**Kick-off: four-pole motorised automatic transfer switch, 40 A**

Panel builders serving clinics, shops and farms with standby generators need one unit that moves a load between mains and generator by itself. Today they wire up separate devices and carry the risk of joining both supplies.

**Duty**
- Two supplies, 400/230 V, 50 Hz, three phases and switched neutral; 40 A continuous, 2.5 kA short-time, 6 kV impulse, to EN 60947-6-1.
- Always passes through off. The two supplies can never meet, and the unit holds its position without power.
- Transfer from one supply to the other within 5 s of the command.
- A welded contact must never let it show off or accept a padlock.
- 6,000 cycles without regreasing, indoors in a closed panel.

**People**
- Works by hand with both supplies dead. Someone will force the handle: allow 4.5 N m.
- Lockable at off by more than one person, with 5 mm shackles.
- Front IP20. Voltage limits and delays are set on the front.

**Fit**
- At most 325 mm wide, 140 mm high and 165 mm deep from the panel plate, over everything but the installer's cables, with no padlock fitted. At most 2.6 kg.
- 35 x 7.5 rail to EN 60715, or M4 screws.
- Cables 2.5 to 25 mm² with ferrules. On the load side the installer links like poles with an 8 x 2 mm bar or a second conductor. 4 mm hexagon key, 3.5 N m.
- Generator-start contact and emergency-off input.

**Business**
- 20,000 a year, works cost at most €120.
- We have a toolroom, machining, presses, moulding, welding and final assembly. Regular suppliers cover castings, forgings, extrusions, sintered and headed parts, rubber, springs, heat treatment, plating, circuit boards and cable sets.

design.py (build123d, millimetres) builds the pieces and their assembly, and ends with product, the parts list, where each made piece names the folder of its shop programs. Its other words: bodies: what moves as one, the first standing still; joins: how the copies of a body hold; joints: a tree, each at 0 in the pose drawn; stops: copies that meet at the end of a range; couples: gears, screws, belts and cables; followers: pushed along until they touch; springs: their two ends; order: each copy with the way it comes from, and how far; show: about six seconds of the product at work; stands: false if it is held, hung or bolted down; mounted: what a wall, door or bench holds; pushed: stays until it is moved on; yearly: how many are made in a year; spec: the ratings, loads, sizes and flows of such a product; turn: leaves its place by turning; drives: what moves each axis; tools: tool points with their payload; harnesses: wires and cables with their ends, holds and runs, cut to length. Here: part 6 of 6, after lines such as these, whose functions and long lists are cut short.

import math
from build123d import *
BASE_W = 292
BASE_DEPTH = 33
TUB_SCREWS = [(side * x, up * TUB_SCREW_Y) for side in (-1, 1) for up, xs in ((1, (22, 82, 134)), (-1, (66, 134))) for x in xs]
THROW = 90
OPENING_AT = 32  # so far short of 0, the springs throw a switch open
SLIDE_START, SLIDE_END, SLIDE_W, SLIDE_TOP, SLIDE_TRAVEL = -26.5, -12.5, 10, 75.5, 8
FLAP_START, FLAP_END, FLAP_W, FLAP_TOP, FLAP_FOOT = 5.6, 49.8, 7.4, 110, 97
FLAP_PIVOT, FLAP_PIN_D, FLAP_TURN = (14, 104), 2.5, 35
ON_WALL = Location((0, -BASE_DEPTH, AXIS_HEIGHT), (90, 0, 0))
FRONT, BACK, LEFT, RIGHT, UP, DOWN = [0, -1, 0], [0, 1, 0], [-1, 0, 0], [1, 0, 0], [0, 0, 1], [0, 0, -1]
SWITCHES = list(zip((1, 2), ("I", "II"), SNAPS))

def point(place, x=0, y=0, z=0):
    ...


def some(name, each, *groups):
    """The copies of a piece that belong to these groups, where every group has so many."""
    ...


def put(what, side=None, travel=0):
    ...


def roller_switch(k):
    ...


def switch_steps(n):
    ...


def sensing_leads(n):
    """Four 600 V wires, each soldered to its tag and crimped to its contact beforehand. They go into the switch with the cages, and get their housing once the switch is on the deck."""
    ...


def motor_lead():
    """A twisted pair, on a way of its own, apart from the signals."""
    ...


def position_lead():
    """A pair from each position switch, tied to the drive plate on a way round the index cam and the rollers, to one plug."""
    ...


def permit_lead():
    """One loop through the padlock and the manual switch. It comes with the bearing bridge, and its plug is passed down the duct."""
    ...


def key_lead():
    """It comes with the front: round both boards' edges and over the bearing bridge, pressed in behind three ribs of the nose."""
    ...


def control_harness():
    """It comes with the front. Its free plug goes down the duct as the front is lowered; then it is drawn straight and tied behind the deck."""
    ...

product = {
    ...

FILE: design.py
    # Supplies I and II: 400/230 V AC, 50 Hz, 40 A, on the installer's cables at the top terminals; the load leaves at the bottom ones.
    # Sensing: L1, L2, L3 and N of each supply to J1 and J2 of the power board, where each is measured through four resistors of 1 megohm.
    # Control supply: 230 V AC, 0.05 A, from L3 and N of each supply, through 10 ohms and a 1 A 500 V ceramic fuse to its own isolated module.
    # Either module gives 24 V DC, 0.4 A, through a diode to the bridge driver, and a regulator 3.3 V DC, 0.03 A, to the logic board.
    # Motor: 24 V, 0.15 A, limited to 0.3 A, from the bridge driver at J3.
    # Microswitches I, 0 and II: 3.3 V, 1 mA, a pair each to J4. Locked and manual: one loop to J5; when it is open, the controller bars the motor.
    # Logic board: its J1 to J6 of the power board, 18 wires. Keys: J1 of the key board to J2 of the logic board, 6 wires.
    # Emergency off (24 V DC in) and generator start (a dry contact): the installer's wires, at the signal terminal J7.
    "harnesses": [motor_lead(), position_lead(), sensing_leads(1), sensing_leads(2), permit_lead(), key_lead(), control_harness()],
    "order": [
        put("Base deck-1"),
        {"group": "drive", "steps": [
            put("Drive plate-1"), put("Shaft bush-1", FRONT, 10),
            put(some("Pillar", 4), FRONT, 10), put(some("Pillar screw", 4), BACK, 10),
            put(["Motor gearbox-1", "Motor can-1", "Motor tags-1", "Motor shaft-1"], BACK, 20), put(some("Motor screw", 4), FRONT, 60), put("Pinion-1", FRONT, 60),
            *[step for k in (1, 2, 3) for step in (put(roller_switch(k), BACK, 25), put(f"Nut strip-{k}", FRONT, 10), put(some("Index switch screw", 2, k), BACK, 30))],
            {"group": "main shaft", "steps": [
                put("Main shaft-1"), put("Shaft clip-1", LEFT, 12), put("Clutch washer-1", FRONT, 100), put("Clutch spring-1", FRONT, 100),
                put("Clutch wheel-1", FRONT, 95), put("Selector cam-1", FRONT, 75), put("Cross pin-1", RIGHT, 45)]},
            put("@main shaft", FRONT, 70), put("Index cam-1", BACK, 30), put("Shaft clip-2", LEFT, 12)]},
        put("@drive", FRONT, 35), put(some("Plate screw", 4), FRONT, 110),
        *switch_steps(1), *switch_steps(2),
        {"group": "bearing bridge", "steps": [
            put("Bearing bridge-1"), put("Shaft bush-2", BACK, 20), put(["Detent body-1", "Detent ball-1"], FRONT, 30),
            put(["Microswitch case-1", "Microswitch terminals-1", "Microswitch plunger-1"], FRONT, 20), put(some("Lock switch screw", 2), FRONT, 25),
            put(roller_switch(4), FRONT, 20), put("Nut strip-4", BACK, 10), put(some("Index switch screw", 2, 4), FRONT, 25),
            put(some("Interlock spring", 2), BACK, 20), put(some("Interlock bolt", 2), BACK, 25)]},
        put("@bearing bridge", FRONT, 65), put(some("Pillar screw", 4, 2), FRONT, 55),
        put(["Rod spring-1", "Bolt spring-1"], FRONT, 50), put(["Push rod-1", "Lock bolt-1"], FRONT, 90), put("Slide latch-1", FRONT, 50),
        *[step for n, outward in ((1, LEFT), (2, RIGHT)) for step in (
            {"group": f"cover {n}", "steps": [put(f"Side cover-{n}"), put(f"End plate-{n}", outward, 5)]}, put(f"@cover {n}", FRONT, 70))],
        {"group": "front", "steps": [
            put("Centre housing-1"), put(["Mimic film-1", "Key film-1", "Hub collar-1"], FRONT, 40),
            put([*some("Light pipe", 6), *some("Key cap", 4)], BACK, 70),
            {"group": "key board", "steps": [put("Key board-1"), *[put([f"Tactile switch body-{k}", f"Tactile switch button-{k}"], FRONT, 10) for k in range(1, 5)]]},
            put("@key board", BACK, 65),
            {"group": "logic board", "steps": [
                put("Logic board-1"), *[put([f"Coded switch body-{k}", f"Coded switch rotor-{k}"], FRONT, 10) for k in range(1, 5)], put(some("Dial", 4), FRONT, 10)]},
            put("@logic board", BACK, 65), put(some("Board screw", 8), BACK, 65),
            {"group": "handle", "steps": [put("Handle-1"), put("Padlock flap-1", FRONT, 15), put("Flap pin-1", UP, 25), put(["Lock pin-1", "Handle nut-1"], BACK, 20)]},
            {**put("@handle", FRONT, 20), "turn": {"at": point(ON_WALL), "axis": FRONT, "angle": THROW}}]},
        put("@front", FRONT, 110), put("Handle screw-1", DOWN, 15),
        {"group": "tub", "steps": [
            put("Base tub-1"),
            *[step for k in (1, 2) for step in ({"group": f"latch {k}", "steps": [put(f"Rail latch-{k}"), put(f"Latch spring-{k}", FRONT, 5)]}, put(f"@latch {k}", DOWN, 40))],
            put(some("Latch pin", 2), FRONT, 30),
            {"group": "power board", "steps": [put("Power board-1"), put(["Signal terminal-1", *some("Supply module", 2)], FRONT, 5)]},
            put("@power board", FRONT, 20), put(some("Board screw", 2, 5, 6, 7), FRONT, 25)]},
        put("@tub", BACK, 25), put(some("Tub screw", len(TUB_SCREWS)), BACK, 35),
    ],
    "show": [
        *[step for s, side in (("I", 1), ("II", -1)) for step in (
            {"move": {"transfer": side * THROW}, "seconds": 2, "steady": True}, {"move": {"transfer": side * OPENING_AT}, "seconds": 1.3, "steady": True},
            {"move": {f"snap {s}": 0}, "seconds": 0.5}, {"move": {"transfer": 0}, "seconds": 0.7, "steady": True})],
        {"move": {"manual": SLIDE_TRAVEL}, "seconds": 0.4}, {"move": {"flap": FLAP_TURN}, "seconds": 0.5}, {"move": {"flap": 0, "manual": 0}, "seconds": 0.5},
    ],
    "stands": False,
    "mounted": ["Base tub-1"],
    "spec": {
        "size": [BASE_W, BASE_DEPTH + FLAP_TOP, None],
        "grams": 2000,
        "volts": 400, "amps": 40, "hz": 50, "ka": 2.5, "bil_kv": 6, "watts_lost": 7, "cooling": "AN", "ip": 20,
        "mates": [["Base tub-1", "DIN foot"]],
        "swap": {"pull": FRONT, "grip": "Base deck-1", "release": "latch", "live": False, "tools": True},  # the whole switch comes off its rail once both rail latches are drawn down
        "work": [{"drive": "transfer", "by": "motor", "out": f"contacts {s}", "travel": 5.2, "newtons": 78, "rated": 1800} for _, s, _ in SWITCHES],
        "loads": [{"joint": "transfer", "newton_metres": 4.5}],
    },
}
